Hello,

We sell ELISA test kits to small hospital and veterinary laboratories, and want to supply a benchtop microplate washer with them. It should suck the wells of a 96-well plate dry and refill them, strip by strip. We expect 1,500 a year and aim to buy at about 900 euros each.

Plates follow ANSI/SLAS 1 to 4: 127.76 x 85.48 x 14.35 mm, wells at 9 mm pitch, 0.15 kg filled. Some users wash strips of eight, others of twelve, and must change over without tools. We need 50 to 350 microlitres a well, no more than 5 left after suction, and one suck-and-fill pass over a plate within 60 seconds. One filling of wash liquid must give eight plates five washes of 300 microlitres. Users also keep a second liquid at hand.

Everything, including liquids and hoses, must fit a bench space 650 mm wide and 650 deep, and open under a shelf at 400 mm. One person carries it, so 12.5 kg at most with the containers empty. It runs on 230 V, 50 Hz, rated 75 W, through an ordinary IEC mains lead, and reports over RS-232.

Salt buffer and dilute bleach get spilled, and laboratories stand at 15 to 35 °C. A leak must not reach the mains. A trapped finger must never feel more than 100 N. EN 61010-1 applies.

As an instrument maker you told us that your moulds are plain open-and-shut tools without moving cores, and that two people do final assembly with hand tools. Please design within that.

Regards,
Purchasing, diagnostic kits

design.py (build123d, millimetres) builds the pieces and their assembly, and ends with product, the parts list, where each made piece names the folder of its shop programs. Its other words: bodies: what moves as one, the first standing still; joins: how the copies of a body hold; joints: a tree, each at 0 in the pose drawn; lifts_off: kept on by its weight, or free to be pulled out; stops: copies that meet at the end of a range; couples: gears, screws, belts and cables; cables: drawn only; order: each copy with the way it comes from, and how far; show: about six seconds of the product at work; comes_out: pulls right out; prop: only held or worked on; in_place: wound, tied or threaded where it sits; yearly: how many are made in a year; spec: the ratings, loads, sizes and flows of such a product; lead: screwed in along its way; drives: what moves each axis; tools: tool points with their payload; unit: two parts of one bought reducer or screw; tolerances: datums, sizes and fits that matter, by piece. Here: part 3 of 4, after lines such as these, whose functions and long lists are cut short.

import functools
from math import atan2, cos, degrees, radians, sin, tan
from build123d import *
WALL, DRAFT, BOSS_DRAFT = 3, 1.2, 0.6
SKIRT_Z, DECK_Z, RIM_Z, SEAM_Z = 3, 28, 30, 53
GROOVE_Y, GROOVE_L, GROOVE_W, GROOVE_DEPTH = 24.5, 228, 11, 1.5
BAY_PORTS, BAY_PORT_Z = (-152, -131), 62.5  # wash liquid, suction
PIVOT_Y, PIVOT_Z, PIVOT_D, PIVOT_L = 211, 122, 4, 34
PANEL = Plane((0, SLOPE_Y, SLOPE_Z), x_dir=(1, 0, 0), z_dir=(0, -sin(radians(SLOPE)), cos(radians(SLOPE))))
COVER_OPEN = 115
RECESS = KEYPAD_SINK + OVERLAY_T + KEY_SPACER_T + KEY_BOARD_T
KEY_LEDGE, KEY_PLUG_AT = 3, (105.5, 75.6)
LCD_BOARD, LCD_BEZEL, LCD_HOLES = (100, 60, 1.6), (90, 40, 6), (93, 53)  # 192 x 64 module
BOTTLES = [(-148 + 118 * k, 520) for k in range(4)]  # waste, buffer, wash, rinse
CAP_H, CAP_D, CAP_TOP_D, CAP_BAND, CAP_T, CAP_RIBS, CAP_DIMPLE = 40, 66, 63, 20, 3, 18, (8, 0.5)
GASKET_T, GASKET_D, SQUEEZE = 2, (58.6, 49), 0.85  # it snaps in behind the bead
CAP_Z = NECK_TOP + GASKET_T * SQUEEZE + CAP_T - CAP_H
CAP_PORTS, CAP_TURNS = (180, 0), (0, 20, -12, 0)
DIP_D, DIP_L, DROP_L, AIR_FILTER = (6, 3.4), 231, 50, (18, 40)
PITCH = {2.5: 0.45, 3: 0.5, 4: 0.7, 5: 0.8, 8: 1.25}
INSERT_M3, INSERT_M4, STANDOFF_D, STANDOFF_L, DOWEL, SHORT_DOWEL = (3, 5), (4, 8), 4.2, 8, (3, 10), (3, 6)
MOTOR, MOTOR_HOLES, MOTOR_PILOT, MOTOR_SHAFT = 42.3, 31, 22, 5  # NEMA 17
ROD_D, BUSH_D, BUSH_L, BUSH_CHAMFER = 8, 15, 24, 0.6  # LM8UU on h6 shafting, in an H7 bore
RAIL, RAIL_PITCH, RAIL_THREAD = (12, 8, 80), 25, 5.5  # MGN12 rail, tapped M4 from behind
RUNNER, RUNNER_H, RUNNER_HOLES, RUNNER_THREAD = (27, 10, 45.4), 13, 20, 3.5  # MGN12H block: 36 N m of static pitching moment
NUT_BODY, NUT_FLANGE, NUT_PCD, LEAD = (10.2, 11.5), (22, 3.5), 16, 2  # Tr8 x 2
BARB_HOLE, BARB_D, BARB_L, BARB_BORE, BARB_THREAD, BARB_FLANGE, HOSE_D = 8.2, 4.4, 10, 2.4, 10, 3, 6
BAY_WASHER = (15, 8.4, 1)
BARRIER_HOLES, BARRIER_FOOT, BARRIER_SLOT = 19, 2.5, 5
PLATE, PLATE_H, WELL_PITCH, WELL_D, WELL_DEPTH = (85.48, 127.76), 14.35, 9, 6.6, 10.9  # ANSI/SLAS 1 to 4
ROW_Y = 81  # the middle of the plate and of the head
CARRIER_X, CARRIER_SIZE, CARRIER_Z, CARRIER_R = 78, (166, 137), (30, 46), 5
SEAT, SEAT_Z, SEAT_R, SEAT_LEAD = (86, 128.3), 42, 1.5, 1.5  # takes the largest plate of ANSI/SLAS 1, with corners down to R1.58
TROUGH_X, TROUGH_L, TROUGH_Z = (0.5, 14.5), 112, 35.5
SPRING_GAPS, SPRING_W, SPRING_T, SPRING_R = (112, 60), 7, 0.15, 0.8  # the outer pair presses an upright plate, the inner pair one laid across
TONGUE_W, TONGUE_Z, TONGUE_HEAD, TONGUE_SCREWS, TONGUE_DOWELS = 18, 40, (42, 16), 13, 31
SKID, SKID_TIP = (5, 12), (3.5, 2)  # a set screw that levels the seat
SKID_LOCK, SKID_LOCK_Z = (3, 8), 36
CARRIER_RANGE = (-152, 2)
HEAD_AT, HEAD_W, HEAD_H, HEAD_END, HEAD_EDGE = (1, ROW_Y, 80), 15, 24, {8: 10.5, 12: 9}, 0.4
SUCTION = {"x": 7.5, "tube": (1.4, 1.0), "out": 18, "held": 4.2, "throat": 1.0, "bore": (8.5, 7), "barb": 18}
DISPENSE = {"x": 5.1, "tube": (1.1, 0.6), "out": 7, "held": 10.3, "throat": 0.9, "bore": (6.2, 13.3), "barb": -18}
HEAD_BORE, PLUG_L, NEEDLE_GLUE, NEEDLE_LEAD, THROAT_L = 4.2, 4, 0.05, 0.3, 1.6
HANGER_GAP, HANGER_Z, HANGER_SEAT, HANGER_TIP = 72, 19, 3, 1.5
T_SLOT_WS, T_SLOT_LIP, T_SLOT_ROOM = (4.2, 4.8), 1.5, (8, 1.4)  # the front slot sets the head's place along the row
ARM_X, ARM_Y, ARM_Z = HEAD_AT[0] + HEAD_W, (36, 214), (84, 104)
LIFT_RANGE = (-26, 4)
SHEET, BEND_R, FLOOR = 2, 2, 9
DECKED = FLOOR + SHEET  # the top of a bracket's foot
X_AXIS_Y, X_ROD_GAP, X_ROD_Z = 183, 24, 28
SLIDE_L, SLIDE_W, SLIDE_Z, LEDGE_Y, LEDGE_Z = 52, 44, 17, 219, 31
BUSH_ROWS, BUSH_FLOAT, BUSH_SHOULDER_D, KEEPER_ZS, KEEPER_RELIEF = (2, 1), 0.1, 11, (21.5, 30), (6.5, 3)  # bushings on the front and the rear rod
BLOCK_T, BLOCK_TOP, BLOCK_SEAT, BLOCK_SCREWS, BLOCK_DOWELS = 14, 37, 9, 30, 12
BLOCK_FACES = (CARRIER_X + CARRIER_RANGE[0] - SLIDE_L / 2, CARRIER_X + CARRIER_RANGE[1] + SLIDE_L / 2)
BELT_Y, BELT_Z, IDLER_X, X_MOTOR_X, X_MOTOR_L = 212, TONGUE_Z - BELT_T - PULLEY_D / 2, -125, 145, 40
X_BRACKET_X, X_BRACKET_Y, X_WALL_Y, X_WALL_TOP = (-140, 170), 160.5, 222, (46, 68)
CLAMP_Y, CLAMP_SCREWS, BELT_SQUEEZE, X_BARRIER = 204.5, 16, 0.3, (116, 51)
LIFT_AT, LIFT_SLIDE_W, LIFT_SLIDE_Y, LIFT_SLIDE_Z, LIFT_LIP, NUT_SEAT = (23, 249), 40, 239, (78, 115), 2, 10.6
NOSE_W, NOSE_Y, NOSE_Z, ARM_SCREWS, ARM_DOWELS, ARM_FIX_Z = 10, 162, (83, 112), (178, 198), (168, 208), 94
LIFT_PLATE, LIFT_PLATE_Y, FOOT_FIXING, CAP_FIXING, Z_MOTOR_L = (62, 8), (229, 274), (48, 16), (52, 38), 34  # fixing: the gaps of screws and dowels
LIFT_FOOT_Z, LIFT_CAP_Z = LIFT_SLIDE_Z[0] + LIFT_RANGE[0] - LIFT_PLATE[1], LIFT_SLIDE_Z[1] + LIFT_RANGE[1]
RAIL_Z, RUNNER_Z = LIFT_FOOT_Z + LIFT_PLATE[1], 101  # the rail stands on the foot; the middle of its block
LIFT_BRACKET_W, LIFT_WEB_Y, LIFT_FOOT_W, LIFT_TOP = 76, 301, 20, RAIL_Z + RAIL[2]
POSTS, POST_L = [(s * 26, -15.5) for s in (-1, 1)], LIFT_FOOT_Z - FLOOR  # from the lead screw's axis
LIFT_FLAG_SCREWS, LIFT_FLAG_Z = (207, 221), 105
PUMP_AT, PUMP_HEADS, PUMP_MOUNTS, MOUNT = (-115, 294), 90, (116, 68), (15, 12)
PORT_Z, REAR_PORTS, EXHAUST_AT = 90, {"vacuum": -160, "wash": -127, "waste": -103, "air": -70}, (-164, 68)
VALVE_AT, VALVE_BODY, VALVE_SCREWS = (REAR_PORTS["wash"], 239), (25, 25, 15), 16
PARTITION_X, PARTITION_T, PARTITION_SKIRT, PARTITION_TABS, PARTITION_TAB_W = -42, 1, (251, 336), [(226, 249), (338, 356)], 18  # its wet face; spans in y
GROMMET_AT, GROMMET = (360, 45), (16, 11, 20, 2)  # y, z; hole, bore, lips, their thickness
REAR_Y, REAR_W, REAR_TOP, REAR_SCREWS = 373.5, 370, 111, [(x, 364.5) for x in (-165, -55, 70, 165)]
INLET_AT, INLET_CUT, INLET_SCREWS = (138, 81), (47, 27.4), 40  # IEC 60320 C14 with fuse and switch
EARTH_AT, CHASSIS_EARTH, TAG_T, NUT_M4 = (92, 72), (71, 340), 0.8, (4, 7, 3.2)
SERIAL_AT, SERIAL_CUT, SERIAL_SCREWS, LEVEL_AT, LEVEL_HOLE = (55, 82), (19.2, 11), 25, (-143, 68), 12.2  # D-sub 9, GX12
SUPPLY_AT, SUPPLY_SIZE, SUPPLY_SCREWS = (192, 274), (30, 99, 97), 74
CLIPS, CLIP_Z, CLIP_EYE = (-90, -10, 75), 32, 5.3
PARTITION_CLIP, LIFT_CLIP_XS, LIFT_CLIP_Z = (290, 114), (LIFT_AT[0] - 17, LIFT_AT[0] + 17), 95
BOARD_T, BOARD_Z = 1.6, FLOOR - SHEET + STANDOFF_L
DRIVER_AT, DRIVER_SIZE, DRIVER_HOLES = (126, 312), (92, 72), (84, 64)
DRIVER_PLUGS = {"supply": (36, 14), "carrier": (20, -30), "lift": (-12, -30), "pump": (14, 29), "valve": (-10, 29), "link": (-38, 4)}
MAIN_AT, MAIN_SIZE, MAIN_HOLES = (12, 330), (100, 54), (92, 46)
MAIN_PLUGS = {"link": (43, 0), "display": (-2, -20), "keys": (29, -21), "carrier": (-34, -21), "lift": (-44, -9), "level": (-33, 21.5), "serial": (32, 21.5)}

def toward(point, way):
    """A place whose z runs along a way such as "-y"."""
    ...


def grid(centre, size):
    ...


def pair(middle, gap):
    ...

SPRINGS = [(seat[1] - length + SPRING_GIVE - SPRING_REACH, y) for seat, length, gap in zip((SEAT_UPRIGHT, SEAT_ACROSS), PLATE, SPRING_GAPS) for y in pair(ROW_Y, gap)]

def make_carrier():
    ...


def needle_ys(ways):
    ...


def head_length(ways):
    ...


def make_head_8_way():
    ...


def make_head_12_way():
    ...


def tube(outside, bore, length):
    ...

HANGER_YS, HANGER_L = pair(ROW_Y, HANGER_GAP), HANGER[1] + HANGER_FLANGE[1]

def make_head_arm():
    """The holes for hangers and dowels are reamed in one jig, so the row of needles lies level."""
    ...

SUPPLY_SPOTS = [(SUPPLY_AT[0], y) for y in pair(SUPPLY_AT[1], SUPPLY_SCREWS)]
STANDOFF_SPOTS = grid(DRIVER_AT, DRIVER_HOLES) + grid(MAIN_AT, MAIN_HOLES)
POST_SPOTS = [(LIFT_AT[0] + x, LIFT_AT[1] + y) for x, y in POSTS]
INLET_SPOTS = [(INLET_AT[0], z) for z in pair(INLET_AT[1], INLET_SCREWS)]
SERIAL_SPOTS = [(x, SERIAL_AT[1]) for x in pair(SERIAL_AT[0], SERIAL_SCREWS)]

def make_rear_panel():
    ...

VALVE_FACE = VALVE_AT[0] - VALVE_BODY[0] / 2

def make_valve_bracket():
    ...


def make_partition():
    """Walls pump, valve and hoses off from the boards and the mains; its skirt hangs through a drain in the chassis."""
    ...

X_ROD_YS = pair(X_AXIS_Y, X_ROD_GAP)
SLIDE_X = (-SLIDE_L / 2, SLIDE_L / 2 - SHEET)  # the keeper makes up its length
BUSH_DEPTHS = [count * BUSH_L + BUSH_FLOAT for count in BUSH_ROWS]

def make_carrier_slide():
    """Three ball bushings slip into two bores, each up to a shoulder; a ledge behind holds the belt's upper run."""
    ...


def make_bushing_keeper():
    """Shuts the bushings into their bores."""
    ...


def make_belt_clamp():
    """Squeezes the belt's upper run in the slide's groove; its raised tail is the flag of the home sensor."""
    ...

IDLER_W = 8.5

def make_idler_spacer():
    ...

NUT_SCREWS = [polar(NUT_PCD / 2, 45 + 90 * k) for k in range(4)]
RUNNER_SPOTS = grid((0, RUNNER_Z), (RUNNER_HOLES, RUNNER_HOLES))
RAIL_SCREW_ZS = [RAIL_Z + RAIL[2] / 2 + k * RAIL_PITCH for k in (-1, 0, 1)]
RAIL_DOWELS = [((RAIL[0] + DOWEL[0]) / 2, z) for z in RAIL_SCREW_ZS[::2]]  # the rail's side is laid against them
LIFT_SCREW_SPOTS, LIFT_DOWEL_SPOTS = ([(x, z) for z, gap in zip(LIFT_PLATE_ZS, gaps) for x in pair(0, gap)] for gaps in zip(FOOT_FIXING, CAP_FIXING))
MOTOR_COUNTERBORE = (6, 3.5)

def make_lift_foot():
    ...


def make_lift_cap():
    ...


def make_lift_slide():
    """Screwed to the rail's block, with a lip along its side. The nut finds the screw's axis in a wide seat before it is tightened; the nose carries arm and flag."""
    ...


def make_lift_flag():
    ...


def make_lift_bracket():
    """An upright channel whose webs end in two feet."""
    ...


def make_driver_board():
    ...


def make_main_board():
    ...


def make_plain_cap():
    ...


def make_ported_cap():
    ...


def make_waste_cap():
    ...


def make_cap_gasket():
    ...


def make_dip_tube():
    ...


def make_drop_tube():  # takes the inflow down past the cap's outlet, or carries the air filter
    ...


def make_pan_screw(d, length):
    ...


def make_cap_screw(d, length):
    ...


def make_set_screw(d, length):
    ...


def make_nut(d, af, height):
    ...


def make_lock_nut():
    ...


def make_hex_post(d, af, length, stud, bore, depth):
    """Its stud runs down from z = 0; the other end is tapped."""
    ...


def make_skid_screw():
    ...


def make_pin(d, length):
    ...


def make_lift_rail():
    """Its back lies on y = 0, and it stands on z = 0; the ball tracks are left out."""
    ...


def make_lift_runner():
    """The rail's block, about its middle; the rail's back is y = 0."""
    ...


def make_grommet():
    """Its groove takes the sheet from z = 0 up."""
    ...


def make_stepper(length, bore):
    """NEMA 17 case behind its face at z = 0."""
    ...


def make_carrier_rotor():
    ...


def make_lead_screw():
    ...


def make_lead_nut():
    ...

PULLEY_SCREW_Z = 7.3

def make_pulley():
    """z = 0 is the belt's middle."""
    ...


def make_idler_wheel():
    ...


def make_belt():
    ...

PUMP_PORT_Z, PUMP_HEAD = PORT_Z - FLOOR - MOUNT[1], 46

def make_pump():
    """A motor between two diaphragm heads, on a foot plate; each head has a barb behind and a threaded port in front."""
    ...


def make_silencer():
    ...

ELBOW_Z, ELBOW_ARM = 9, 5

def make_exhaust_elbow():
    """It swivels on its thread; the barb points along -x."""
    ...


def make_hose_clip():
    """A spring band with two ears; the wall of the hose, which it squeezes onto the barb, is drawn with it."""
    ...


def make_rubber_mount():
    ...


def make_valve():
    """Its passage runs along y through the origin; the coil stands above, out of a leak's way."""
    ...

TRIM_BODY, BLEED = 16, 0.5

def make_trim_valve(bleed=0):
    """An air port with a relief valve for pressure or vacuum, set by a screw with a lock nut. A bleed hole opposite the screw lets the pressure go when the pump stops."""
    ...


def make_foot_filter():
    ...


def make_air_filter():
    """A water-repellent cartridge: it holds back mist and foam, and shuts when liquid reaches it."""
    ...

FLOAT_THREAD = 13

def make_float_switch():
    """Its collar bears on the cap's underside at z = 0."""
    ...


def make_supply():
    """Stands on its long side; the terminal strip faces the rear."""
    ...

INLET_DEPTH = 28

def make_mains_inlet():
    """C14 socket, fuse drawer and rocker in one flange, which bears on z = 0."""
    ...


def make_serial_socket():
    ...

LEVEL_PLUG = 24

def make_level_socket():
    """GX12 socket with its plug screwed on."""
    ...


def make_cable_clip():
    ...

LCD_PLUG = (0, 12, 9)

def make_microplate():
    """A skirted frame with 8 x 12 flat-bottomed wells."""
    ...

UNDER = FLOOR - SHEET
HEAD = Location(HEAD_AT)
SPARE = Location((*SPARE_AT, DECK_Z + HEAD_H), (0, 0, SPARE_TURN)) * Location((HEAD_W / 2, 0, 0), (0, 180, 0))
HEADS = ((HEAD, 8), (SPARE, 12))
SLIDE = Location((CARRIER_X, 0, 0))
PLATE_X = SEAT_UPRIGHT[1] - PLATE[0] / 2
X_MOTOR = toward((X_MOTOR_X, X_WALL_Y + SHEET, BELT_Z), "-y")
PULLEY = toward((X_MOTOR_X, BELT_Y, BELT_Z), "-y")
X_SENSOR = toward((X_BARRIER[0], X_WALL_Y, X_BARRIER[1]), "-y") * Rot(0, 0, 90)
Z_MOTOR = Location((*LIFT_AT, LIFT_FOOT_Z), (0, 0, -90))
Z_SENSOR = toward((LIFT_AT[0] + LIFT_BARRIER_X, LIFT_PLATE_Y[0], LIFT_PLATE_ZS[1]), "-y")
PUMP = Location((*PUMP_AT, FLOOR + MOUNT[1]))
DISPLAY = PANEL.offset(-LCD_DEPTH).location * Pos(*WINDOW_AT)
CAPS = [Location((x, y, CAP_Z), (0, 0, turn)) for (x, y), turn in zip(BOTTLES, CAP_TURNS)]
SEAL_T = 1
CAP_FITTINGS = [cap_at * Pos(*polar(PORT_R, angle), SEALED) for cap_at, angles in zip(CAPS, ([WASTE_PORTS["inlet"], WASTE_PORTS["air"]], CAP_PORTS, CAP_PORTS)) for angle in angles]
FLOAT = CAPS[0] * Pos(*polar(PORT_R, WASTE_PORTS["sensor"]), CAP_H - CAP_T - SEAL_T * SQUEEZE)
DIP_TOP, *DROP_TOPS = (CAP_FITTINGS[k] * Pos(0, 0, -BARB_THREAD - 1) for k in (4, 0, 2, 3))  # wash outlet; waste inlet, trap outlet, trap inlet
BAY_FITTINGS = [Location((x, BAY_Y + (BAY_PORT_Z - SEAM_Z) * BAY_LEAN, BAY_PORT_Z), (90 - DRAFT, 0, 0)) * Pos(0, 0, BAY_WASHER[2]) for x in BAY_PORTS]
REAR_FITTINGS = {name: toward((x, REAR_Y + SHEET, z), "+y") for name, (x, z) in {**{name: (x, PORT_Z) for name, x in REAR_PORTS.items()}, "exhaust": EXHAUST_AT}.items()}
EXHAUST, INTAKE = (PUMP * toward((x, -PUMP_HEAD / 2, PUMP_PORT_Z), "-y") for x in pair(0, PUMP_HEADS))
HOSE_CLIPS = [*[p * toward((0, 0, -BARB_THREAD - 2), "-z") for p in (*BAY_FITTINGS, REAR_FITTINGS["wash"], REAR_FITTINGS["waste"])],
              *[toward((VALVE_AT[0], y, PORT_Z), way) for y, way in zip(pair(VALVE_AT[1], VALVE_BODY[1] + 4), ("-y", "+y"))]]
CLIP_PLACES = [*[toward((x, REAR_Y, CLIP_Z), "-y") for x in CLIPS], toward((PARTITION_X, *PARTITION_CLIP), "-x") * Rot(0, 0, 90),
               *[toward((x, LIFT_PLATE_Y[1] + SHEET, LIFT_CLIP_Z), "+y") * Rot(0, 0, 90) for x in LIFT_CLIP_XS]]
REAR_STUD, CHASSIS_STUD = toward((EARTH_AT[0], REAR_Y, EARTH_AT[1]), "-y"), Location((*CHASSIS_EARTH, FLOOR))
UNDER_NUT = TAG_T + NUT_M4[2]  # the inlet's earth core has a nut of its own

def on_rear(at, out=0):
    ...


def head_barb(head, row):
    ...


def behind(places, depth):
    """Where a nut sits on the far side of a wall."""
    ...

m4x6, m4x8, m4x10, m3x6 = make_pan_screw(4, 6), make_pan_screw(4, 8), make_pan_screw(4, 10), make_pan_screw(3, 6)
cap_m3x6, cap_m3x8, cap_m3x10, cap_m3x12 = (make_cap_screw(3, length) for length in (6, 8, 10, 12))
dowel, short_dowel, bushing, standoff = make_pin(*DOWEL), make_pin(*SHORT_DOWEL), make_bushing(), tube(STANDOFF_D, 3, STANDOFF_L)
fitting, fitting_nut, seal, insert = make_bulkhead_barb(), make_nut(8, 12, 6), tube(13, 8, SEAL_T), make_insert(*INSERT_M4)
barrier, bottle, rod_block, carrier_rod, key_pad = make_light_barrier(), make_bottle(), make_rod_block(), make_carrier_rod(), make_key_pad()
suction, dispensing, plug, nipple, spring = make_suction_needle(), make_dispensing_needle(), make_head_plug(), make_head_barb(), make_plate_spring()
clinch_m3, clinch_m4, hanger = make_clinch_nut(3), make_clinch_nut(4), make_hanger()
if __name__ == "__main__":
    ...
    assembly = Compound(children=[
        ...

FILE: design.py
        *[Location((x + s * BLOCK_SEAT / 2, y, X_ROD_Z + ROD_D / 2 + 5)) * make_set_screw(4, 5) for x, s in zip(BLOCK_FACES, (-1, 1)) for y in X_ROD_YS],  # Rod set screw
        SLIDE * make_carrier_slide(),  # Carrier slide-1
        *[SLIDE * toward((SLIDE_X[1] - depth + k * BUSH_L, y, X_ROD_Z), "+x") * bushing for y, depth, count in zip(X_ROD_YS, BUSH_DEPTHS, BUSH_ROWS) for k in range(count)],  # Carrier bushing
        SLIDE * Pos(SLIDE_X[1], 0, 0) * make_bushing_keeper(),  # Bushing keeper-1
        *[SLIDE * toward((SLIDE_L / 2, X_AXIS_Y, z), "+x") * m3x6 for z in KEEPER_ZS],  # Keeper screw
        X_MOTOR * make_stepper(X_MOTOR_L, MOTOR_SHAFT),  # Carrier motor-1
        X_MOTOR * make_carrier_rotor(),  # Carrier rotor-1
        *[X_MOTOR * Pos(*p, SHEET) * cap_m3x6 for p in grid((0, 0), (MOTOR_HOLES, MOTOR_HOLES))],  # Carrier motor screw
        PULLEY * make_pulley(),  # Pulley-1
        PULLEY * toward((0, MOTOR_SHAFT / 2 - 0.5 + 5, PULLEY_SCREW_Z), "+y") * make_set_screw(3, 5),  # Pulley set screw-1
        toward((IDLER_X, BELT_Y, BELT_Z), "-y") * make_idler_wheel(),  # Idler-1
        toward((IDLER_X, BELT_Y + IDLER_W / 2, BELT_Z), "-y") * tube(8.5, 5, IDLER_W),  # Idler race-1
        toward((IDLER_X, X_WALL_Y, BELT_Z), "-y") * make_idler_spacer(),  # Idler spacer-1
        toward((IDLER_X, BELT_Y - IDLER_W / 2, BELT_Z), "-y") * make_cap_screw(5, 25),  # Idler screw-1
        toward((IDLER_X, X_WALL_Y + SHEET, BELT_Z), "+y") * tube(10, 5.3, 1),  # Idler washer-1
        toward((IDLER_X, X_WALL_Y + SHEET + 1, BELT_Z), "+y") * make_lock_nut(),  # Idler nut-1
        toward(((IDLER_X + X_MOTOR_X) / 2, BELT_Y, BELT_Z), "-y") * make_belt(),  # Belt-1
        SLIDE * make_belt_clamp(),  # Belt clamp-1
        *[Location((x, CLAMP_Y, TONGUE_Z + SHEET)) * cap_m3x6 for x in pair(CARRIER_X, CLAMP_SCREWS)],  # Clamp screw
        *[p * barrier for p in (X_SENSOR, Z_SENSOR)],  # Light barrier
        *[p * Pos(x, 0, BARRIER_FOOT) * m3x6 for p in (X_SENSOR, Z_SENSOR) for x in pair(0, BARRIER_HOLES)],  # Barrier screw

        Location() * make_carrier(),  # Carrier-1
        *[Location((x, X_AXIS_Y, CARRIER_Z[1])) * cap_m3x12 for x in pair(CARRIER_X, TONGUE_SCREWS)],  # Carrier screw
        *[Location((x, X_AXIS_Y, TONGUE_Z - DOWEL[1] / 2)) * dowel for x in pair(CARRIER_X, TONGUE_DOWELS)],  # Carrier dowel
        Location((CARRIER_X, GROOVE_Y, DECK_Z - GROOVE_DEPTH + SKID[1] + SKID_TIP[1])) * make_skid_screw(),  # Skid-1
        toward((CARRIER_X, GROOVE_Y - SKID[0] / 2 - SKID_LOCK[1], SKID_LOCK_Z), "-y") * make_set_screw(*SKID_LOCK),  # Skid lock screw-1
        *[Location((*p, SEAT_Z)) * spring for p in SPRINGS],  # Plate spring
        *[Location((*p, SEAT_Z + SPRING_T)) * make_pan_screw(2.5, 6) for p in SPRINGS],  # Spring screw
        Location((PLATE_X, ROW_Y, SEAT_Z)) * make_microplate(),  # Microplate-1

        Location((LIFT_AT[0], 0, 0)) * make_lift_bracket(),  # Lift bracket-1
        Location((*LIFT_AT, LIFT_FOOT_Z)) * make_lift_foot(),  # Lift foot-1
        *[toward((*p, LIFT_FOOT_Z), "-z") * make_hex_post(4, 7, POST_L, 6, 4, 9) for p in POST_SPOTS],  # Lift post
        *[toward((*p, UNDER), "-z") * m4x8 for p in POST_SPOTS],  # Post screw
        Location((*LIFT_AT, LIFT_CAP_Z)) * make_lift_cap(),  # Lift cap-1
        *[toward((LIFT_AT[0] + x, LIFT_PLATE_Y[1] + SHEET, z), "+y") * m4x10 for x, z in LIFT_SCREW_SPOTS],  # Lift plate screw
        *[toward((LIFT_AT[0] + x, LIFT_PLATE_Y[1] + SHEET, z), "-y") * dowel for x, z in LIFT_DOWEL_SPOTS],  # Lift dowel
        Location((LIFT_AT[0], LIFT_PLATE_Y[1], RAIL_Z)) * make_lift_rail(),  # Lift rail-1
        Location((LIFT_AT[0], LIFT_PLATE_Y[1], RUNNER_Z)) * make_lift_runner(),  # Lift runner-1
        *[toward((LIFT_AT[0], LIFT_PLATE_Y[1] + SHEET, z), "+y") * m4x6 for z in RAIL_SCREW_ZS],  # Rail screw
        *[toward((LIFT_AT[0] + x, LIFT_PLATE_Y[1] - 2.5, z), "+y") * short_dowel for x, z in RAIL_DOWELS],  # Rail dowel
        Z_MOTOR * make_stepper(Z_MOTOR_L, ROD_D),  # Lift motor-1
        Z_MOTOR * make_lead_screw(),  # Lead screw-1
        *[Z_MOTOR * Pos(*p, LIFT_PLATE[1] - MOTOR_COUNTERBORE[1]) * cap_m3x8 for p in grid((0, 0), (MOTOR_HOLES, MOTOR_HOLES))],  # Lift motor screw
        Location((*LIFT_AT, 0)) * make_lift_slide(),  # Lift slide-1
        *[toward((LIFT_AT[0] + x, LIFT_SLIDE_Y, z), "-y") * make_cap_screw(3, 25) for x, z in RUNNER_SPOTS],  # Runner screw
        Location((*LIFT_AT, LIFT_SLIDE_Z[1])) * make_lead_nut(),  # Lead nut-1
        *[Location((*LIFT_AT, LIFT_SLIDE_Z[1] + NUT_FLANGE[1])) * Pos(*p) * cap_m3x10 for p in NUT_SCREWS],  # Nut screw
        Location((ARM_X + SHEET + NOSE_W, 0, 0)) * make_lift_flag(),  # Lift flag-1
        *[toward((ARM_X + 2 * SHEET + NOSE_W, y, LIFT_FLAG_Z), "+x") * m3x6 for y in LIFT_FLAG_SCREWS],  # Flag screw
        Location((ARM_X, 0, 0)) * make_head_arm(),  # Head arm-1
        *[toward((ARM_X, y, ARM_FIX_Z), "-x") * cap_m3x10 for y in ARM_SCREWS],  # Arm screw
        *[toward((ARM_X, y, ARM_FIX_Z), "+x") * dowel for y in ARM_DOWELS],  # Arm dowel
        *[toward((ARM_X, y, HEAD_AT[2] + HANGER_Z), "+x") * hanger for y in HANGER_YS],  # Hanger

        HEAD * make_head_8_way(),  # Head 8-way-1
        SPARE * make_head_12_way(),  # Head 12-way-1
        *[head * Pos(SUCTION["x"], y, -SUCTION["out"]) * suction for head, ways in HEADS for y in needle_ys(ways)],  # Suction needle
        *[head * Pos(DISPENSE["x"], y, -DISPENSE["out"]) * dispensing for head, ways in HEADS for y in needle_ys(ways)],  # Dispensing needle
        *[head * toward((row["bore"][0], s * head_length(ways) / 2, row["bore"][1]), way) * plug for head, ways in HEADS for s, way in ((-1, "-y"), (1, "+y")) for row in (SUCTION, DISPENSE)],  # Head plug
        *[head_barb(head, row) * nipple for head, _ in HEADS for row in (SUCTION, DISPENSE)],  # Head barb

        *[Location((*p, FLOOR)) * make_rubber_mount() for p in grid(PUMP_AT, PUMP_MOUNTS)],  # Rubber mount
        PUMP * make_pump(),  # Pump-1
        *[PUMP * Pos(*p, 3) * m4x8 for p in grid((0, 0), PUMP_MOUNTS)],  # Pump screw
        INTAKE * make_silencer(),  # Silencer-1
        EXHAUST * make_exhaust_elbow(),  # Exhaust elbow-1
        Location() * make_valve_bracket(),  # Valve bracket-1
        Location((*VALVE_AT, PORT_Z)) * make_valve(),  # Valve-1
        *[toward((VALVE_FACE - SHEET, y, PORT_Z), "-x") * m3x6 for y in pair(VALVE_AT[1], VALVE_SCREWS)],  # Valve screw
        *[p * Pos(0, 0, -BAY_WASHER[2]) * tube(*BAY_WASHER) for p in BAY_FITTINGS],  # Bay washer
        *[p * fitting for p in BAY_FITTINGS + [REAR_FITTINGS[name] for name in ("wash", "waste", "exhaust")] + CAP_FITTINGS],  # Bulkhead barb

        *[p * make_hose_clip() for p in HOSE_CLIPS],  # Hose clip
        Location() * make_partition(),  # Partition-1
        toward((PARTITION_X, *GROMMET_AT), "+x") * make_grommet(),  # Grommet-1
        REAR_FITTINGS["vacuum"] * Rot(0, 0, -90) * make_trim_valve(),  # Vacuum relief-1
        REAR_FITTINGS["air"] * Rot(0, 0, -90) * make_trim_valve(BLEED),  # Trim valve-1
        *[p * fitting_nut for p in behind(BAY_FITTINGS, WALL + BAY_WASHER[2]) + behind(REAR_FITTINGS.values(), SHEET) + behind(CAP_FITTINGS, CAP_T + SEAL_T * SQUEEZE) + [FLOAT * Pos(0, 0, CAP_T + SEAL_T * SQUEEZE)]],  # Panel nut

        Location() * make_rear_panel(),  # Rear panel-1
        *[toward((*p, UNDER), "-z") * m4x6 for p in REAR_SCREWS],  # Panel screw
        *[Location((*p, DECKED)) * clinch_m4 for p in REAR_SCREWS],  # Flange nut
        on_rear(INLET_AT) * make_mains_inlet(),  # Mains inlet-1
        *[on_rear(p, 2.5) * m3x6 for p in INLET_SPOTS],  # Inlet screw
        *[p * clinch_m3 for p in behind(map(on_rear, INLET_SPOTS), SHEET)],  # Inlet nut
        on_rear(SERIAL_AT) * make_serial_socket(),  # Serial socket-1
        *[on_rear(p, 1) * make_hex_post(3, 4.75, 5, 6.5, 2.85, 4) for p in SERIAL_SPOTS],  # Jack post
        *[p * make_nut(3, 5.5, 2.4) for p in behind(map(on_rear, SERIAL_SPOTS), SHEET)],  # Jack nut
        on_rear(LEVEL_AT) * make_level_socket(),  # Level socket-1
        *[p * make_nut(12, 15, 3) for p in behind([on_rear(LEVEL_AT)], SHEET)],  # Socket nut
        REAR_STUD * Pos(0, 0, -SHEET) * make_pin(4, 12),  # Earth stud-1
        CHASSIS_STUD * Pos(0, 0, -SHEET) * make_pin(4, 8),  # Chassis stud-1
        *[p * tube(8, 4.3, TAG_T) for p in [REAR_STUD * Pos(0, 0, z) for z in (0, UNDER_NUT, UNDER_NUT + TAG_T)] + [CHASSIS_STUD]],  # Earth tag
        *[p * Pos(0, 0, TAG_T) * make_nut(*NUT_M4) for p in (REAR_STUD, REAR_STUD * Pos(0, 0, UNDER_NUT + TAG_T), CHASSIS_STUD)],  # Earth nut
        *[p * make_cable_clip() for p in CLIP_PLACES],  # Cable clip
        Location((*SUPPLY_AT, FLOOR)) * make_supply(),  # Power supply-1
        *[toward((*p, UNDER), "-z") * make_pan_screw(3, 5) for p in SUPPLY_SPOTS],  # Supply screw
        Location((*DRIVER_AT, BOARD_Z)) * make_driver_board(),  # Driver board-1
        Location((*MAIN_AT, BOARD_Z)) * make_main_board(),  # Main board-1
        *[Location((*p, BOARD_Z + BOARD_T)) * m3x6 for p in STANDOFF_SPOTS],  # Board screw

        *[Location((*p, 0), (0, 0, turn)) * bottle for p, turn in zip(BOTTLES, CAP_TURNS)],  # Bottle
        *[Location((*p, CAP_Z + CAP_H - CAP_T - GASKET_T)) * make_cap_gasket() for p in BOTTLES],  # Cap gasket
        CAPS[0] * make_waste_cap(),  # Waste cap-1
        *[p * make_ported_cap() for p in CAPS[1:3]],  # Ported cap
        CAPS[3] * make_plain_cap(),  # Plain cap-1
        *[p * seal for p in [f * Pos(0, 0, -SEAL_T) for f in CAP_FITTINGS] + [FLOAT]],  # Sealing washer
        FLOAT * make_float_switch(),  # Float switch-1
        DIP_TOP * Pos(0, 0, -DIP_L) * make_dip_tube(),  # Dip tube-1
        DIP_TOP * Pos(0, 0, -DIP_L - 1) * make_foot_filter(),  # Foot filter-1
        *[p * Pos(0, 0, -DROP_L) * make_drop_tube() for p in DROP_TOPS],  # Drop tube
        DROP_TOPS[1] * Pos(0, 0, -DROP_L - 1) * make_air_filter(),  # Air filter-1
    ])


# ======== Hoses and leads
def port(place, z, body="frame"):
    """A point on a fitting's axis, and the way out of it."""
    return body, (place * Pos(0, 0, z)).position, place.z_axis.direction * (1 if z > 0 else -1)


def hanging(d, finish, start, points, stop):
    """A hose or lead that hangs in free curves between two ends."""
    first, last = (point + way * (BARB_L - 3) for _, point, way in (start, stop))
    line = [first, *map(Vector, points), last]
    free = [["frame", b, ((b - a).normalized() + (c - b).normalized()).normalized()] for a, b, c in zip(line, line[1:], line[2:])]
    return {"d": d, "finish": finish, "through": [list(start), [start[0], first, start[2]], *free, [stop[0], last, -stop[2]], [stop[0], stop[1], -stop[2]]]}


def laid(d, finish, *points):
    """A hose or lead in straight runs, with bends of 3.3 diameters at the corners."""
    line = [Vector(p) for p in points]
    ways = [(b - a).normalized() for a, b in zip(line, line[1:])]
    through = [["frame", line[0], ways[0]]]
    for corner, a, b in zip(line[1:], ways, ways[1:]):
        reach = 3.3 * d * tan(radians(a.get_angle(b) / 2))
        through += [["frame", corner - a * reach, a], ["frame", corner + b * reach, b]]
    return {"d": d, "finish": finish, "through": through + [["frame", line[-1], ways[-1]]]}


def dropped(board, plugs, name, z, shift=0):
    """The last two points of a lead that comes down into a board's socket from height z."""
    x, y = board[0] + plugs[name][0], board[1] + plugs[name][1] + shift
    return (x, y, z), (x, y, BOARD_Z + BOARD_T + 0.5)


def over_lift(x, z):
    """The corners of a lead that passes over the lift's bracket and runs down its back, through a clip, to height z."""
    y, top = LIFT_PLATE_Y[1] + SHEET + CLIP_EYE, LIFT_TOP + 4
    return (x, 258, top), (x, y, top), (x, y, z)


def through_grommet(dy, dz, start, stop):
    """The corners of a lead that passes the partition, beside the others, from x = start to stop."""
    return [(x, GROMMET_AT[0] + dy, GROMMET_AT[1] + dz) for x in (start, stop)]


to_driver, to_main = functools.partial(dropped, DRIVER_AT, DRIVER_PLUGS), functools.partial(dropped, MAIN_AT, MAIN_PLUGS)
HOSE, OUT, IN = "#eeeee6 silicone", BARB_FLANGE + 1, -BARB_THREAD - 1
REAR_IN, PUMP_OUT = REAR_Y + SHEET + IN, PUMP_AT[1] + PUMP_HEAD / 2 + 1
VALVE_ENDS = pair(VALVE_AT[1], VALVE_BODY[1] + 2)
SUPPLY_X, SUPPLY_Y, INLET_Y = SUPPLY_AT[0] - 7, SUPPLY_AT[1] + SUPPLY_SIZE[1] / 2 - 12, REAR_Y + SHEET - INLET_DEPTH
LANE_Y, LANE_X = REAR_Y - CLIP_EYE, PARTITION_X - CLIP_EYE
WASTE_LANE_Z, VALVE_LANE_Z = PARTITION_CLIP[1] - 2.5, PARTITION_CLIP[1] + 3.5  # hose and lead lie one above the other in the partition's clip

hoses = [  # the head's two hoses hang in slack loops above the plate's way
    hanging(HOSE_D, HOSE, port(BAY_FITTINGS[0], OUT), [(-151, 92, 61), (-139, 49, 60), (-108, 33, 61), (-76, 40, 67), (-46, 55, 84)], port(head_barb(HEAD, DISPENSE), 3, "head")),
    hanging(HOSE_D, HOSE, port(BAY_FITTINGS[1], OUT), [(-120, 92, 61), (-91, 70, 63), (-65, 76, 70), (-44, 89, 80)], port(head_barb(HEAD, SUCTION), 3, "head")),
    hanging(HOSE_D, HOSE, port(CAP_FITTINGS[1], OUT), [(-134, 511, 320), (-84, 517, 331), (-38, 522, 320)], port(CAP_FITTINGS[3], OUT)),
    hanging(HOSE_D, HOSE, port(CAP_FITTINGS[0], OUT), [(-114, 517, 318), (-79, 496, 304), (-70, 480, 262), (-80, 461, 190), (-92, 448, 135), (-100, 428, 100)], port(REAR_FITTINGS["waste"], OUT)),
    hanging(HOSE_D, HOSE, port(CAP_FITTINGS[2], OUT), [(-20, 500, 311), (11, 480, 275), (27, 464, 215), (12, 448, 146), (-45, 442, 88), (-112, 446, 70), (-151, 433, 81)], port(REAR_FITTINGS["vacuum"], TRIM_BODY + 1)),
    hanging(HOSE_D, HOSE, port(CAP_FITTINGS[4], OUT), [(57, 502, 310), (43, 478, 268), (36, 460, 210), (24, 442, 156), (-28, 430, 97), (-80, 428, 88), (-113, 420, 88)], port(REAR_FITTINGS["wash"], OUT)),
    hanging(HOSE_D, HOSE, port(CAP_FITTINGS[5], OUT), [(124, 503, 312), (151, 482, 284), (149, 466, 230), (139, 454, 168), (105, 440, 92), (30, 438, 58), (-25, 444, 62), (-58, 436, 74)], port(REAR_FITTINGS["air"], TRIM_BODY + 1)),
    *[laid(HOSE_D, HOSE, (REAR_PORTS[name], y, PORT_Z), (REAR_PORTS[name], REAR_IN, PORT_Z)) for name, y in (("vacuum", PUMP_OUT), ("air", PUMP_OUT), ("wash", VALVE_ENDS[1]))],
    # The waste air has passed the trap bottle and its filter; it leaves by the rear panel.
    laid(HOSE_D, HOSE, (EXHAUST * Pos(-ELBOW_ARM - 1, 0, ELBOW_Z)).position, (EXHAUST * Pos(-38, 0, ELBOW_Z)).position, (-198, 318, 78), (EXHAUST_AT[0], 345, EXHAUST_AT[1]), (EXHAUST_AT[0], REAR_IN, EXHAUST_AT[1])),
    # What runs to the shell is long enough to be pulled off with the shell raised by a hand's width.
    laid(HOSE_D, HOSE, (VALVE_AT[0], VALVE_ENDS[0], PORT_Z), (VALVE_AT[0], 196, PORT_Z), (-182, 196, PORT_Z), (-182, 248, PORT_Z), (-182, 248, 48), (-180, 212, 48), (BAY_PORTS[0], 186, BAY_PORT_Z), port(BAY_FITTINGS[0], IN)[1]),
    # The waste hose hangs in the partition's clip, high above the carrier's drive, and swings up from there with the shell.
    laid(HOSE_D, HOSE, (REAR_PORTS["waste"], REAR_IN, PORT_Z), (REAR_PORTS["waste"], 326, PORT_Z), (LANE_X, 326, WASTE_LANE_Z), (LANE_X, 262, WASTE_LANE_Z), (BAY_PORTS[1], 200, BAY_PORT_Z), port(BAY_FITTINGS[1], IN)[1]),
]

# Supply rails
#   230 V, 0.5 A: inlet (fuse T 1.6 A and switch in the live core) -> brown and blue leads -> power supply; the earth core -> stud on the rear panel -> power supply and stud on the chassis.
#   24 V, 3.2 A: power supply -> red and black leads -> driver board J1, fuse 3 A.
#   5 V, 0.5 A: converter on the driver board -> link cable -> main board, display and light barriers.
# Loads and inputs
#   Carrier motor, 1.0 A peak a phase: driver A1 -> driver board J2.
#   Lift motor, 0.25 A peak a phase, so that the arm stalls on a finger at 79 N or less: driver A2 -> driver board J3.
#   Pump, 1.2 A: transistor Q1 -> driver board J4. Valve, 0.17 A, shut without power: transistor Q2 -> driver board J5.
#   Display -> main board J2. Keypad -> main board J3. Carrier and lift light barriers -> main board J4 and J5.
#   Float switch -> level socket -> main board J6. Serial socket -> main board J7.
#   The STOP key pulls the RUN line low, which puts both drivers to sleep and turns off both transistors. When it is let go, the main board raises the lift.
leads = [
    laid(2.2, "brown plastic", (INLET_AT[0] + 16, INLET_Y, 84), (INLET_AT[0] + 16, 332, 84), (SUPPLY_X, 332, 82), (SUPPLY_X, SUPPLY_Y, 82)),
    laid(2.2, "blue plastic", (INLET_AT[0] + 8, INLET_Y, 76), (INLET_AT[0] + 8, 332, 76), (SUPPLY_X, 332, 72), (SUPPLY_X, SUPPLY_Y, 72)),
    laid(2.2, "#8fb52a plastic", (INLET_AT[0] - 14, INLET_Y, 82), (INLET_AT[0] - 14, 336, 82), (EARTH_AT[0] + 10, 336, 82), (EARTH_AT[0] + 10, 366, 82), (REAR_STUD * Pos(2.8, 2.8, TAG_T)).position),
    laid(2.2, "#8fb52a plastic", (REAR_STUD * Pos(2.8, -2.8, UNDER_NUT + TAG_T / 2)).position, (EARTH_AT[0] + 14, 362, 62), (SUPPLY_X, 340, 62), (SUPPLY_X, SUPPLY_Y, 62)),
    laid(2.2, "#8fb52a plastic", (REAR_STUD * Pos(-2.8, -2.8, UNDER_NUT + 1.5 * TAG_T)).position, (80, 360, 60), (CHASSIS_EARTH[0], 354, 18), (CHASSIS_STUD * Pos(0, 4, TAG_T)).position),
    laid(2.2, "red plastic", (SUPPLY_X, SUPPLY_Y, 42), (SUPPLY_X, 332, 42), *to_driver("supply", 44, -2)),
    laid(2.2, "black plastic", (SUPPLY_X, SUPPLY_Y, 52), (SUPPLY_X, 336, 52), *to_driver("supply", 52, 2)),
    laid(3.5, "black plastic", (X_MOTOR * Pos(0, MOTOR / 2 + 6, 6.5 - X_MOTOR_L)).position, (X_MOTOR * Pos(0, MOTOR / 2 + 20, 6.5 - X_MOTOR_L)).position, *to_driver("carrier", 74)),
    laid(3.5, "black plastic", (Z_MOTOR * Pos(0, MOTOR / 2 + 6, 6.5 - Z_MOTOR_L)).position, (Z_MOTOR * Pos(0, 62, 6.5 - Z_MOTOR_L)).position, (100, 256, 46), *to_driver("lift", 46)),
    laid(3.5, "black plastic", (PUMP_AT[0], PUMP_AT[1] + 28, 53), (PUMP_AT[0], 345, 50), (-112, LANE_Y, CLIP_Z + 4), (-82, LANE_Y, CLIP_Z + 4), *through_grommet(2.5, 0.5, -64, -32),
         (-19, LANE_Y, CLIP_Z + 4), (90, LANE_Y, CLIP_Z + 4), (112, 362, 44), *to_driver("pump", 44)),
    laid(2.6, "black plastic", (VALVE_AT[0] + 11.5, VALVE_AT[1], VALVE_LANE_Z), (LANE_X, VALVE_AT[1], VALVE_LANE_Z), (LANE_X, 330, VALVE_LANE_Z), (-60, 342, 100), (-60, 342, GROMMET_AT[1] - 3.5),
         *through_grommet(0.5, -3.5, -60, -32), (-19, LANE_Y, CLIP_Z - 3), (90, LANE_Y, CLIP_Z - 3), (106, 354, 36), *to_driver("valve", 36)),
    laid(1.2, "grey plastic", *to_driver("link", 42)[::-1], *to_main("link", 42)),
    laid(2.6, "grey plastic", (X_SENSOR * Pos(4.5, 3.2, 6)).position, (98, 216, 57), (72, 234, 128), *over_lift(LIFT_CLIP_XS[1], 66), *to_main("carrier", 66)),
    laid(2.6, "grey plastic", (Z_SENSOR * Pos(-6.5, 0, 8)).position, (10, 220, 127), (6, 236, 132), *over_lift(LIFT_CLIP_XS[0], 76), *to_main("lift", 76)),
    laid(2.6, "grey plastic", (LEVEL_AT[0], REAR_Y + SHEET - 10, LEVEL_AT[1]), (LEVEL_AT[0], 352, LEVEL_AT[1]), (-135, 352, 40), (-110, LANE_Y, CLIP_Z - 3), (-82, LANE_Y, CLIP_Z - 3),
         *through_grommet(-2.2, 1.5, -64, -34), *to_main("level", GROMMET_AT[1] + 1.5)),
    laid(3, "grey plastic", (SERIAL_AT[0], REAR_Y + SHEET - 9, SERIAL_AT[1]), (SERIAL_AT[0], 354, SERIAL_AT[1]), *to_main("serial", 58)),
    laid(1.2, "grey plastic", (DISPLAY * Pos(0, LCD_PLUG[1], -LCD_BOARD[2] - LCD_PLUG[2])).position, (DISPLAY * Pos(0, LCD_PLUG[1], -15)).position, (50, 258, 140), (46, 300, 139), (10, 358, 114), (10, 358, 96), *to_main("display", 86)),
    laid(2, "white plastic", (PANEL.location * Pos(*KEY_PLUG_AT, -RECESS)).position, (PANEL.location * Pos(*KEY_PLUG_AT, -12)).position, (112, 240, 126), (100, 340, 110), (55, 345, 100), *to_main("keys", 90)),
    hanging(4, "#a8707c plastic", port(FLOAT, FLOAT_THREAD), [(-174, 528, 307), (-205, 522, 290), (-247, 510, 260), (-287, 490, 215), (-313, 470, 162), (-318, 450, 117), (-298, 438, 96), (-254, 430, 98), (-205, 428, 96), (-162, 428, 78)], port(on_rear(LEVEL_AT), LEVEL_PLUG)),
]


# ======== The product
def copies(name, last, first=1):
    return [f"{name}-{k}" for k in range(first, last + 1)]


def made(folder, material, finish, **more):
    return {"folder": folder, "material": material, "finish": finish, **more}


def unit(name, grams, finish, material, *threads):
    return {"bought": name, "grams": grams, "finish": finish, "material": material, "threads": list(threads)}


def thread(d, start, stop, male=False, pitch=None):
    return {"male": male, "d": d, "pitch": pitch or PITCH[d], "from": list(start), "to": list(stop)}


def put(names, way, travel):
    return {"put": [names] if isinstance(names, str) else names, "from": list(way), "travel": travel}


def group(name, *steps):
    return {"group": name, "steps": [{"put": [steps[0]]}, *steps[1:]]}


def joined(names, other, how):
    return [[name, other, how] for name in names]


TOP, BELOW, LEFT, RIGHT, FRONT, BACK = (0, 0, 1), (0, 0, -1), (-1, 0, 0), (1, 0, 0), (0, -1, 0), (0, 1, 0)
OFF_PANEL, OFF_BAY = PANEL.z_dir, BAY_FITTINGS[0].z_axis.direction
STEEL, ALLOY, STAINLESS, HARD_STRIP = "galvanised steel DX51D", "aluminium 6061-T6", "stainless steel 303", "stainless spring steel 316"
WHITE, BLUE = "#f4f4f2 plastic", "#5fa8ee plastic"
CARRIER_MOTOR = "stepper motor NEMA 17 x 40, 1.8 deg, 0.4 N m, 1.2 A, 24 V drive"
LIFT_MOTOR = "stepper motor NEMA 17 x 34, 0.26 N m, 1.2 A, 24 V drive, with Tr8 x 2 lead screw and brass nut"
LIFT_GUIDE = "miniature profile rail MGN12 x 80, stainless, tapped M4 from behind, with one preloaded MGN12H ball block"
IDLER = "GT2 idler, 20 teeth, with two ball bearings of 5 mm bore"
MOTOR_THREADS = [thread(3, (x, y, 0), (x, y, -5.5)) for x, y in grid((0, 0), (MOTOR_HOLES, MOTOR_HOLES))]
STANDARD = {  # screws on the slides, motors, pulley, rod blocks and pump go in with threadlocker, which no join names
    "ISO7045 M4x6": ["Bracket screw", "Panel screw", "Rail screw"], "ISO7045 M4x8": ["Foot screw", "Tray screw", "Block screw", "Post screw", "Pump screw"], "ISO7045 M4x10": ["Shell screw", "Lift plate screw"],
    "ISO7045 M3x6": ["Display screw", "Display bracket screw", "Barrier screw", "Flag screw", "Keeper screw", "Inlet screw", "Board screw"],
    "ISO7045 M3x5": ["Supply screw"], "ISO7045 M3x6 A2": ["Valve screw"], "ISO7045 M2.5x6 A2": ["Spring screw"], "ISO4026 M3x8 A2": ["Skid lock screw"],
    "ISO4762 M3x6": ["Carrier motor screw", "Clamp screw"], "ISO4762 M3x8": ["Lift motor screw"], "ISO4762 M3x10": ["Nut screw", "Arm screw"], "ISO4762 M3x12": ["Carrier screw"], "ISO4762 M3x25": ["Runner screw"],
    "ISO4762 M5x25": ["Idler screw"], "ISO7089 M5": ["Idler washer"], "ISO7040 M5": ["Idler nut"], "ISO4032 M4": ["Earth nut"], "ISO4032 M3": ["Jack nut"], "ISO4026 M4x5": ["Rod set screw"], "ISO4026 M3x5": ["Pulley set screw"],
    "CLINCH M4": ["Chassis nut", "Foot nut", "Flange nut"], "CLINCH M3": ["Barrier nut", "Inlet nut"], "STUD M4x12": ["Earth stud"], "STUD M4x8": ["Chassis stud"],
    "ISO2338 3x10": ["Block dowel", "Carrier dowel", "Lift dowel", "Arm dowel"], "ISO2338 3x6": ["Bracket dowel", "Rail dowel"], "FOOT 8x3": ["Buffer"],
    "INSERT M4x8": ["Tray insert", "Shell insert"], "INSERT M3x5": ["Display insert"], "STANDOFF M3x8": ["Board standoff", "Display standoff"],
}


def head_steps(name, place, needles, k):
    """Needles, plugs and barbs of the k-th head."""
    x, y, z = (axis.direction for axis in (place.x_axis, place.y_axis, place.z_axis))
    return group(name, f"{name}-1", put(copies("Suction needle", *needles) + copies("Dispensing needle", *needles), -z, 12),
                 put(copies("Head plug", 4 * k - 2, 4 * k - 3), -y, 8), put(copies("Head plug", 4 * k, 4 * k - 1), y, 8), put(copies("Head barb", 2 * k, 2 * k - 1), -x, 8))


def cap_steps(name, k, *more):
    """Gasket and two fittings of the k-th cap."""
    return group(f"cap {k}", name, put(f"Cap gasket-{k}", BELOW, 40), put(copies("Sealing washer", 2 * k, 2 * k - 1), TOP, 5),
                 put(copies("Bulkhead barb", 2 * k + 5, 2 * k + 4), TOP, 25), put(copies("Panel nut", 2 * k + 7, 2 * k + 6), BELOW, 40), *more)


def into_bay(name, travel):
    """Put in from above, with the cover lifted 60 mm out of the way."""
    return {**put(name, TOP, travel), "aside": {"Cover-1": [0, 0, 60]}}


def needle_tip(row):
    return (HEAD * Pos(row["x"], WELL_PITCH / 2, 1 - row["out"])).position


def placed(zone, spots):
    """Reamed holes whose axes lie in a zone of that diameter."""
    return {"features": [{"at": list(at), "size": "H7", "position": zone} for at in spots]}


JIG_ZONE, MILL_ZONE = 0.05, 0.02  # of the dowel pairs that level the lift's plates and the arm
STRIP_1 = SUCTION["x"] + HEAD_AT[0] - 1.2 - (PLATE_X - 3.5 * WELL_PITCH)  # carrier travel to the first strip
WELL_DROP = SEAT_Z + PLATE_H - WELL_DEPTH + 0.1 - (HEAD_AT[2] - SUCTION["out"])  # tips 0.1 above the well's bottom
TROUGH_DROP = TROUGH_Z + 1.5 - (HEAD_AT[2] - SUCTION["out"])

product = {
    "name": "ELISA microplate washer",
    "yearly": 1500,
    "pieces": {
        "Base tray": made("base_tray", "ABS V0", WHITE),
        "Shell": made("shell", "ABS V0", WHITE),
        "Cover": made("cover", "PC", "clear"),
        "Overlay": made("overlay", "PET", "clear"),
        "Display window": made("display_window", "PC", "clear"),
        "Key spacer": made("key_spacer", "PC", "#14294d plastic"),
        "Key pad": made("key_pad", "rubber CR", "white plastic"),
        "Key board": made("key_board", "FR4", "green"),
        "Main board": made("main_board", "FR4", "green"),
        "Driver board": made("driver_board", "FR4", "green"),
        "Chassis": made("chassis", STEEL, "zinc steel"),
        "Rear panel": made("rear_panel", STEEL, "zinc steel"),
        "Display bracket": made("display_bracket", STEEL, "zinc steel"),
        "Valve bracket": made("valve_bracket", STEEL, "zinc steel"),
        "Carrier bracket": made("carrier_bracket", STEEL, "zinc steel"),
        "Lift bracket": made("lift_bracket", STEEL, "zinc steel"),
        "Belt clamp": made("belt_clamp", STEEL, "zinc steel"),
        "Lift flag": made("lift_flag", STEEL, "zinc steel"),
        "Bushing keeper": made("bushing_keeper", STEEL, "zinc steel"),
        "Partition": made("partition", STEEL, "zinc steel"),
        "Head arm": made("head_arm", HARD_STRIP, "stainless steel"),
        "Hanger": made("hanger", STAINLESS, "stainless steel"),
        "Pivot pin": made("pivot_pin", STAINLESS, "stainless steel"),
        "Plate spring": made("plate_spring", HARD_STRIP, "stainless steel", flexible=True),
        "Rod block": made("rod_block", ALLOY, "aluminium"),
        "Carrier slide": made("carrier_slide", ALLOY, "aluminium"),
        "Lift slide": made("lift_slide", ALLOY, "aluminium"),
        "Lift foot": made("lift_foot", ALLOY, "aluminium"),
        "Lift cap": made("lift_cap", ALLOY, "aluminium"),
        "Idler spacer": made("idler_spacer", ALLOY, "aluminium"),
        "Carrier rod": made("carrier_rod", "hardened shaft steel", "chrome"),
        "Carrier": made("carrier", "PVC", "black plastic"),
        "Head 8-way": made("head_8_way", "PVC", WHITE),
        "Head 12-way": made("head_12_way", "PVC", WHITE),
        "Suction needle": made("suction_needle", "stainless steel 316", "stainless steel"),
        "Dispensing needle": made("dispensing_needle", "stainless steel 316", "stainless steel"),
        "Bottle": made("bottle", "HDPE", "#eef1ec plastic"),
        "Waste cap": made("waste_cap", "PP", BLUE),
        "Ported cap": made("ported_cap", "PP", BLUE),
        "Plain cap": made("plain_cap", "PP", BLUE),
        "Cap gasket": made("cap_gasket", "silicone", "white plastic"),
        "Dip tube": made("dip_tube", "silicone", "white plastic", tube=DIP_D[0]),
        "Drop tube": made("drop_tube", "silicone", "white plastic", tube=DIP_D[0]),
        **{name: {"bought": size} for size, names in STANDARD.items() for name in names},
        "Foot": unit("rubber foot 20 x 7 with a moulded-in washer", 3, "black rubber", "rubber"),
        "Skid": unit("set screw M5 x 12 A2 with polyethylene tip", 1.6, "stainless steel", "stainless steel 304", thread(SKID[0], (0, 0, 0), (0, 0, -SKID[1]), True)),
        "Lift post": unit("hexagon spacer M4 x 35, male and female", 10.5, "zinc steel", "steel", thread(4, (0, 0, 0), (0, 0, -6), True), thread(4, (0, 0, POST_L), (0, 0, POST_L - 9))),
        "Jack post": unit("D-sub jack post, M3 stud", 0.8, "nickel", "brass", thread(3, (0, 0, 0), (0, 0, -6.5), True)),
        "Carrier motor": unit(CARRIER_MOTOR, 270, "black paint", "steel", *MOTOR_THREADS),
        "Carrier rotor": unit(CARRIER_MOTOR, 9, "steel", "steel"),
        "Lift motor": unit(LIFT_MOTOR, 215, "black paint", "steel", *MOTOR_THREADS),
        "Lead screw": unit(LIFT_MOTOR, 42, "stainless steel", "stainless steel 304"),
        "Lead nut": unit(LIFT_MOTOR, 12, "brass", "brass"),
        "Carrier bushing": unit("linear ball bushing LM8UU, 8 x 15 x 24", 13, "steel", "steel"),
        "Lift rail": unit(LIFT_GUIDE, 52, "stainless steel", "stainless steel 420", *[thread(4, (0, 0, z - RAIL_Z), (0, -RAIL_THREAD, z - RAIL_Z)) for z in RAIL_SCREW_ZS]),
        "Lift runner": unit(LIFT_GUIDE, 54, "stainless steel", "stainless steel 420", *[thread(3, (x, -RUNNER_H, z - RUNNER_Z), (x, RUNNER_THREAD - RUNNER_H, z - RUNNER_Z)) for x, z in RUNNER_SPOTS]),
        "Pulley": unit("GT2 pulley, 20 teeth, 5 mm bore", 6, "aluminium", "aluminium", thread(3, (0, 8, PULLEY_SCREW_Z), (0, MOTOR_SHAFT / 2, PULLEY_SCREW_Z))),
        "Idler": unit(IDLER, 4, "aluminium", "aluminium"),
        "Idler race": unit(IDLER, 2, "steel", "steel"),
        "Belt": unit("endless GT2 toothed belt 6 x 580, glass cord", 5, "black rubber", "rubber CR"),
        "Light barrier": unit("slotted light barrier 5 V, with a three-core lead", 3, "black plastic", "PC"),
        "Microplate": {**unit("96-well microplate, ANSI/SLAS, flat bottom", 42, "clear", "PS"), "prop": True},
        "Pump": unit("double-headed diaphragm pump 24 V 29 W, 15 L/min, -0.6 and +0.5 bar", 1400, "aluminium", "aluminium",
                     *[thread(8, (x, -PUMP_HEAD / 2, PUMP_PORT_Z), (x, 7 - PUMP_HEAD / 2, PUMP_PORT_Z)) for x in pair(0, PUMP_HEADS)], *[thread(4, (x, 0, 0), (x, 0, 8)) for x in pair(0, PUMP_HEADS)]),
        "Rubber mount": unit("rubber mount 15 x 12, M4 male and female", 7, "black rubber", "rubber NR", thread(4, (0, 0, 0), (0, 0, -6), True), thread(4, (0, 0, MOUNT[1]), (0, 0, MOUNT[1] - 6))),
        "Silencer": unit("porous plastic silencer and air filter M8", 2, "white plastic", "HDPE", thread(8, (0, 0, 0), (0, 0, -5.5), True)),
        "Exhaust elbow": unit("swivel elbow M8 for 3 mm hose", 1.5, "white plastic", "PP", thread(8, (0, 0, 0), (0, 0, -5.5), True)),
        "Valve": unit("solenoid diaphragm valve 24 V 4 W, two-way, normally shut", 95, "black plastic", "PPS",
                      *[thread(3, (-VALVE_BODY[0] / 2, y, 0), (6 - VALVE_BODY[0] / 2, y, 0)) for y in pair(0, VALVE_SCREWS)]),
        "Trim valve": unit("panel air port M8 with relief valve, 0.1 to 0.5 bar, and 0.5 mm bleed hole", 34, "brass", "brass", thread(8, (0, 0, 0), (0, 0, -BARB_THREAD), True)),
        "Vacuum relief": unit("panel air port M8 with vacuum relief valve, set to -0.3 bar", 34, "brass", "brass", thread(8, (0, 0, 0), (0, 0, -BARB_THREAD), True)),
        "Air filter": unit("hydrophobic PTFE filter cartridge 0.45 um for 3 mm hose", 5, "white plastic", "PP"),
        "Hose clip": unit("spring band hose clip 6 mm", 0.3, "stainless steel", "stainless spring steel 301"),
        "Grommet": unit("cable grommet for a 16 mm hole in 1 mm sheet", 1.2, "black rubber", "rubber EPDM"),
        "Bay washer": unit("plastic washer 8.4 x 15 x 1", 0.1, "white plastic", "PP"),
        "Bulkhead barb": unit("bulkhead union M8 for 3 mm hose", 1, "white plastic", "PP", thread(8, (0, 0, 0), (0, 0, -BARB_THREAD), True)),
        "Panel nut": unit("plastic panel nut M8", 0.4, "white plastic", "PP", thread(8, (0, 0, 0), (0, 0, 6))),
        "Sealing washer": unit("silicone sealing washer 8 x 13 x 1", 0.1, "white plastic", "silicone"),
        "Head barb": unit("hose barb M5 for 3 mm hose, with thread sealant", 0.2, "white plastic", "PP", thread(5, (0, 0, 0), (0, 0, -3.5), True)),
        "Head plug": unit("PTFE screw plug M5 x 4, with thread sealant", 0.2, "white plastic", "PTFE", thread(5, (0, 0, 0), (0, 0, -PLUG_L), True)),
        "Foot filter": unit("inlet filter for 3 mm hose", 2, "white plastic", "PP"),
        "Float switch": unit("reed float switch M8, 5 V, opens when full, with a two-core lead", 12, "#9fe3dc plastic", "PP", thread(8, (0, 0, 0), (0, 0, FLOAT_THREAD), True)),
        "Display": unit("LCD module 192 x 64, 5 V 0.4 W, blue", 62, "#16305f plastic", "glass"),
        "Power supply": unit("enclosed power supply 230 V to 24 V 3.2 A, 75 W", 250, "aluminium", "aluminium", *[thread(3, (0, y, 0), (0, y, 4)) for y in pair(0, SUPPLY_SCREWS)]),
        "Mains inlet": unit("IEC C14 inlet 250 V with switch and fuse T 1.6 A, shrouded", 35, "black plastic", "PA6 V0"),
        "Serial socket": unit("D-sub 9 socket, RS-232", 7, "steel", "steel"),
        "Level socket": unit("GX12 two-pin socket and plug", 16, "chrome", "brass", thread(12, (0, 0, 0), (0, 0, -10), True, 1)),
        "Socket nut": unit("GX12 panel nut M12 x 1", 2, "chrome", "brass", thread(12, (0, 0, 0), (0, 0, 3), pitch=1)),
        "Earth tag": unit("toothed ring terminal M4", 0.25, "tin", "copper"),
        "Cable clip": unit("self-adhesive cable clip", 0.7, "white plastic", "PA6"),
    },
    "bodies": {
        "frame": ["Chassis-1"],
        "carrier": ["Carrier slide-1", *copies("Carrier bushing", 3), "Bushing keeper-1", *copies("Keeper screw", 2), "Belt clamp-1", *copies("Clamp screw", 2), "Carrier-1", *copies("Carrier screw", 2), *copies("Carrier dowel", 2),
                    "Skid-1", "Skid lock screw-1", *copies("Plate spring", 4), *copies("Spring screw", 4), "Microplate-1"],
        "carrier rotor": ["Carrier rotor-1", "Pulley-1", "Pulley set screw-1"],
        "idler": ["Idler-1"],
        "lift": ["Lift slide-1", "Lift runner-1", *copies("Runner screw", 4), "Lead nut-1", *copies("Nut screw", 4), "Lift flag-1", *copies("Flag screw", 2),
                 "Head arm-1", *copies("Arm screw", 2), *copies("Arm dowel", 2), *copies("Hanger", 2)],
        "head": ["Head 8-way-1", *copies("Suction needle", 8), *copies("Dispensing needle", 8), *copies("Head plug", 4), *copies("Head barb", 2)],
        "lift rotor": ["Lead screw-1"],
        "cover": ["Cover-1"],
    },
    "joins": [
        *joined([*copies("Board standoff", 8), *copies("Chassis nut", 16), *copies("Foot nut", 4), *copies("Bracket dowel", 4), "Chassis stud-1"], "Chassis-1", "press"), *joined(copies("Display standoff", 4), "Display bracket-1", "press"),
        *joined(["Earth stud-1", *copies("Flange nut", 4), *copies("Inlet nut", 2)], "Rear panel-1", "press"), *joined(copies("Barrier nut", 2), "Carrier bracket-1", "press"),
        *joined(copies("Tray insert", 8), "Base tray-1", "press"), *joined(copies("Shell insert", 4) + copies("Display insert", 4), "Shell-1", "press"),
        *joined(copies("Pivot pin", 2), "Shell-1", "press"), *joined([*copies("Buffer", 2), "Key board-1", "Key spacer-1"], "Shell-1", "glue"),
        *joined(["Key spacer-1", "Display window-1", *copies("Key pad", 8)], "Overlay-1", "glue"), ["Key spacer-1", "Key board-1", "glue"],
        *joined(copies("Cable clip", 3), "Rear panel-1", "glue"), ["Cable clip-4", "Partition-1", "glue"], *joined(copies("Cable clip", 6, 5), "Lift bracket-1", "glue"),
        *joined(copies("Block dowel", 2), "Rod block-1", "press"), *joined(copies("Block dowel", 4, 3), "Rod block-2", "press"),
        *joined(copies("Carrier dowel", 2), "Carrier slide-1", "press"), *joined(copies("Rail dowel", 2), "Lift bracket-1", "press"),
        *joined(copies("Lift dowel", 2), "Lift foot-1", "press"), *joined(copies("Lift dowel", 4, 3), "Lift cap-1", "press"),
        *joined(copies("Arm dowel", 2), "Lift slide-1", "press"), *joined(copies("Hanger", 2), "Head arm-1", "press"),
        ["Microplate-1", "Carrier-1", "rests"], ["Head 12-way-1", "Base tray-1", "rests"],
        *joined(copies("Suction needle", 8) + copies("Dispensing needle", 8), "Head 8-way-1", "glue"),
        *joined(copies("Suction needle", 20, 9) + copies("Dispensing needle", 20, 9), "Head 12-way-1", "glue"),
        *[[f"Hose clip-{k}", name, "clamp"] for k, name in enumerate([*copies("Bulkhead barb", 4), "Valve-1", "Valve-1"], 1)],
        # The soft tubes are stretched over their barbs
        *joined(["Bulkhead barb-10", "Foot filter-1"], "Dip tube-1", "press"), ["Bulkhead barb-6", "Drop tube-1", "press"],
        *joined(["Bulkhead barb-8", "Air filter-1"], "Drop tube-2", "press"), ["Bulkhead barb-9", "Drop tube-3", "press"],
    ],
    "joints": [
        {"name": "carrier", "type": "slide", "on": "frame", "moves": "carrier", "at": [CARRIER_X, X_ROD_YS[0], X_ROD_Z], "axis": RIGHT, "range": CARRIER_RANGE},
        {"name": "lift", "type": "slide", "on": "frame", "moves": "lift", "at": [LIFT_AT[0], LIFT_PLATE_Y[1] - RAIL[1] / 2, RUNNER_Z], "axis": TOP, "range": LIFT_RANGE},
        {"name": "head", "type": "slide", "on": "lift", "moves": "head", "at": [ARM_X - T_SLOT_LIP, ROW_Y, HEAD_AT[2] + HANGER_Z], "axis": TOP, "range": [0, HEAD_H], "comes_out": True, "lifts_off": True},
        {"name": "cover", "type": "hinge", "on": "frame", "moves": "cover", "at": [0, PIVOT_Y, PIVOT_Z], "axis": LEFT, "range": [0, COVER_OPEN]},
        {"name": "carrier rotor", "type": "hinge", "on": "frame", "moves": "carrier rotor", "at": [X_MOTOR_X, BELT_Y, BELT_Z], "axis": BACK},
        {"name": "idler", "type": "hinge", "on": "frame", "moves": "idler", "at": [IDLER_X, BELT_Y, BELT_Z], "axis": BACK},
        {"name": "lift rotor", "type": "hinge", "on": "frame", "moves": "lift rotor", "at": [*LIFT_AT, LIFT_FOOT_Z], "axis": TOP},
    ],
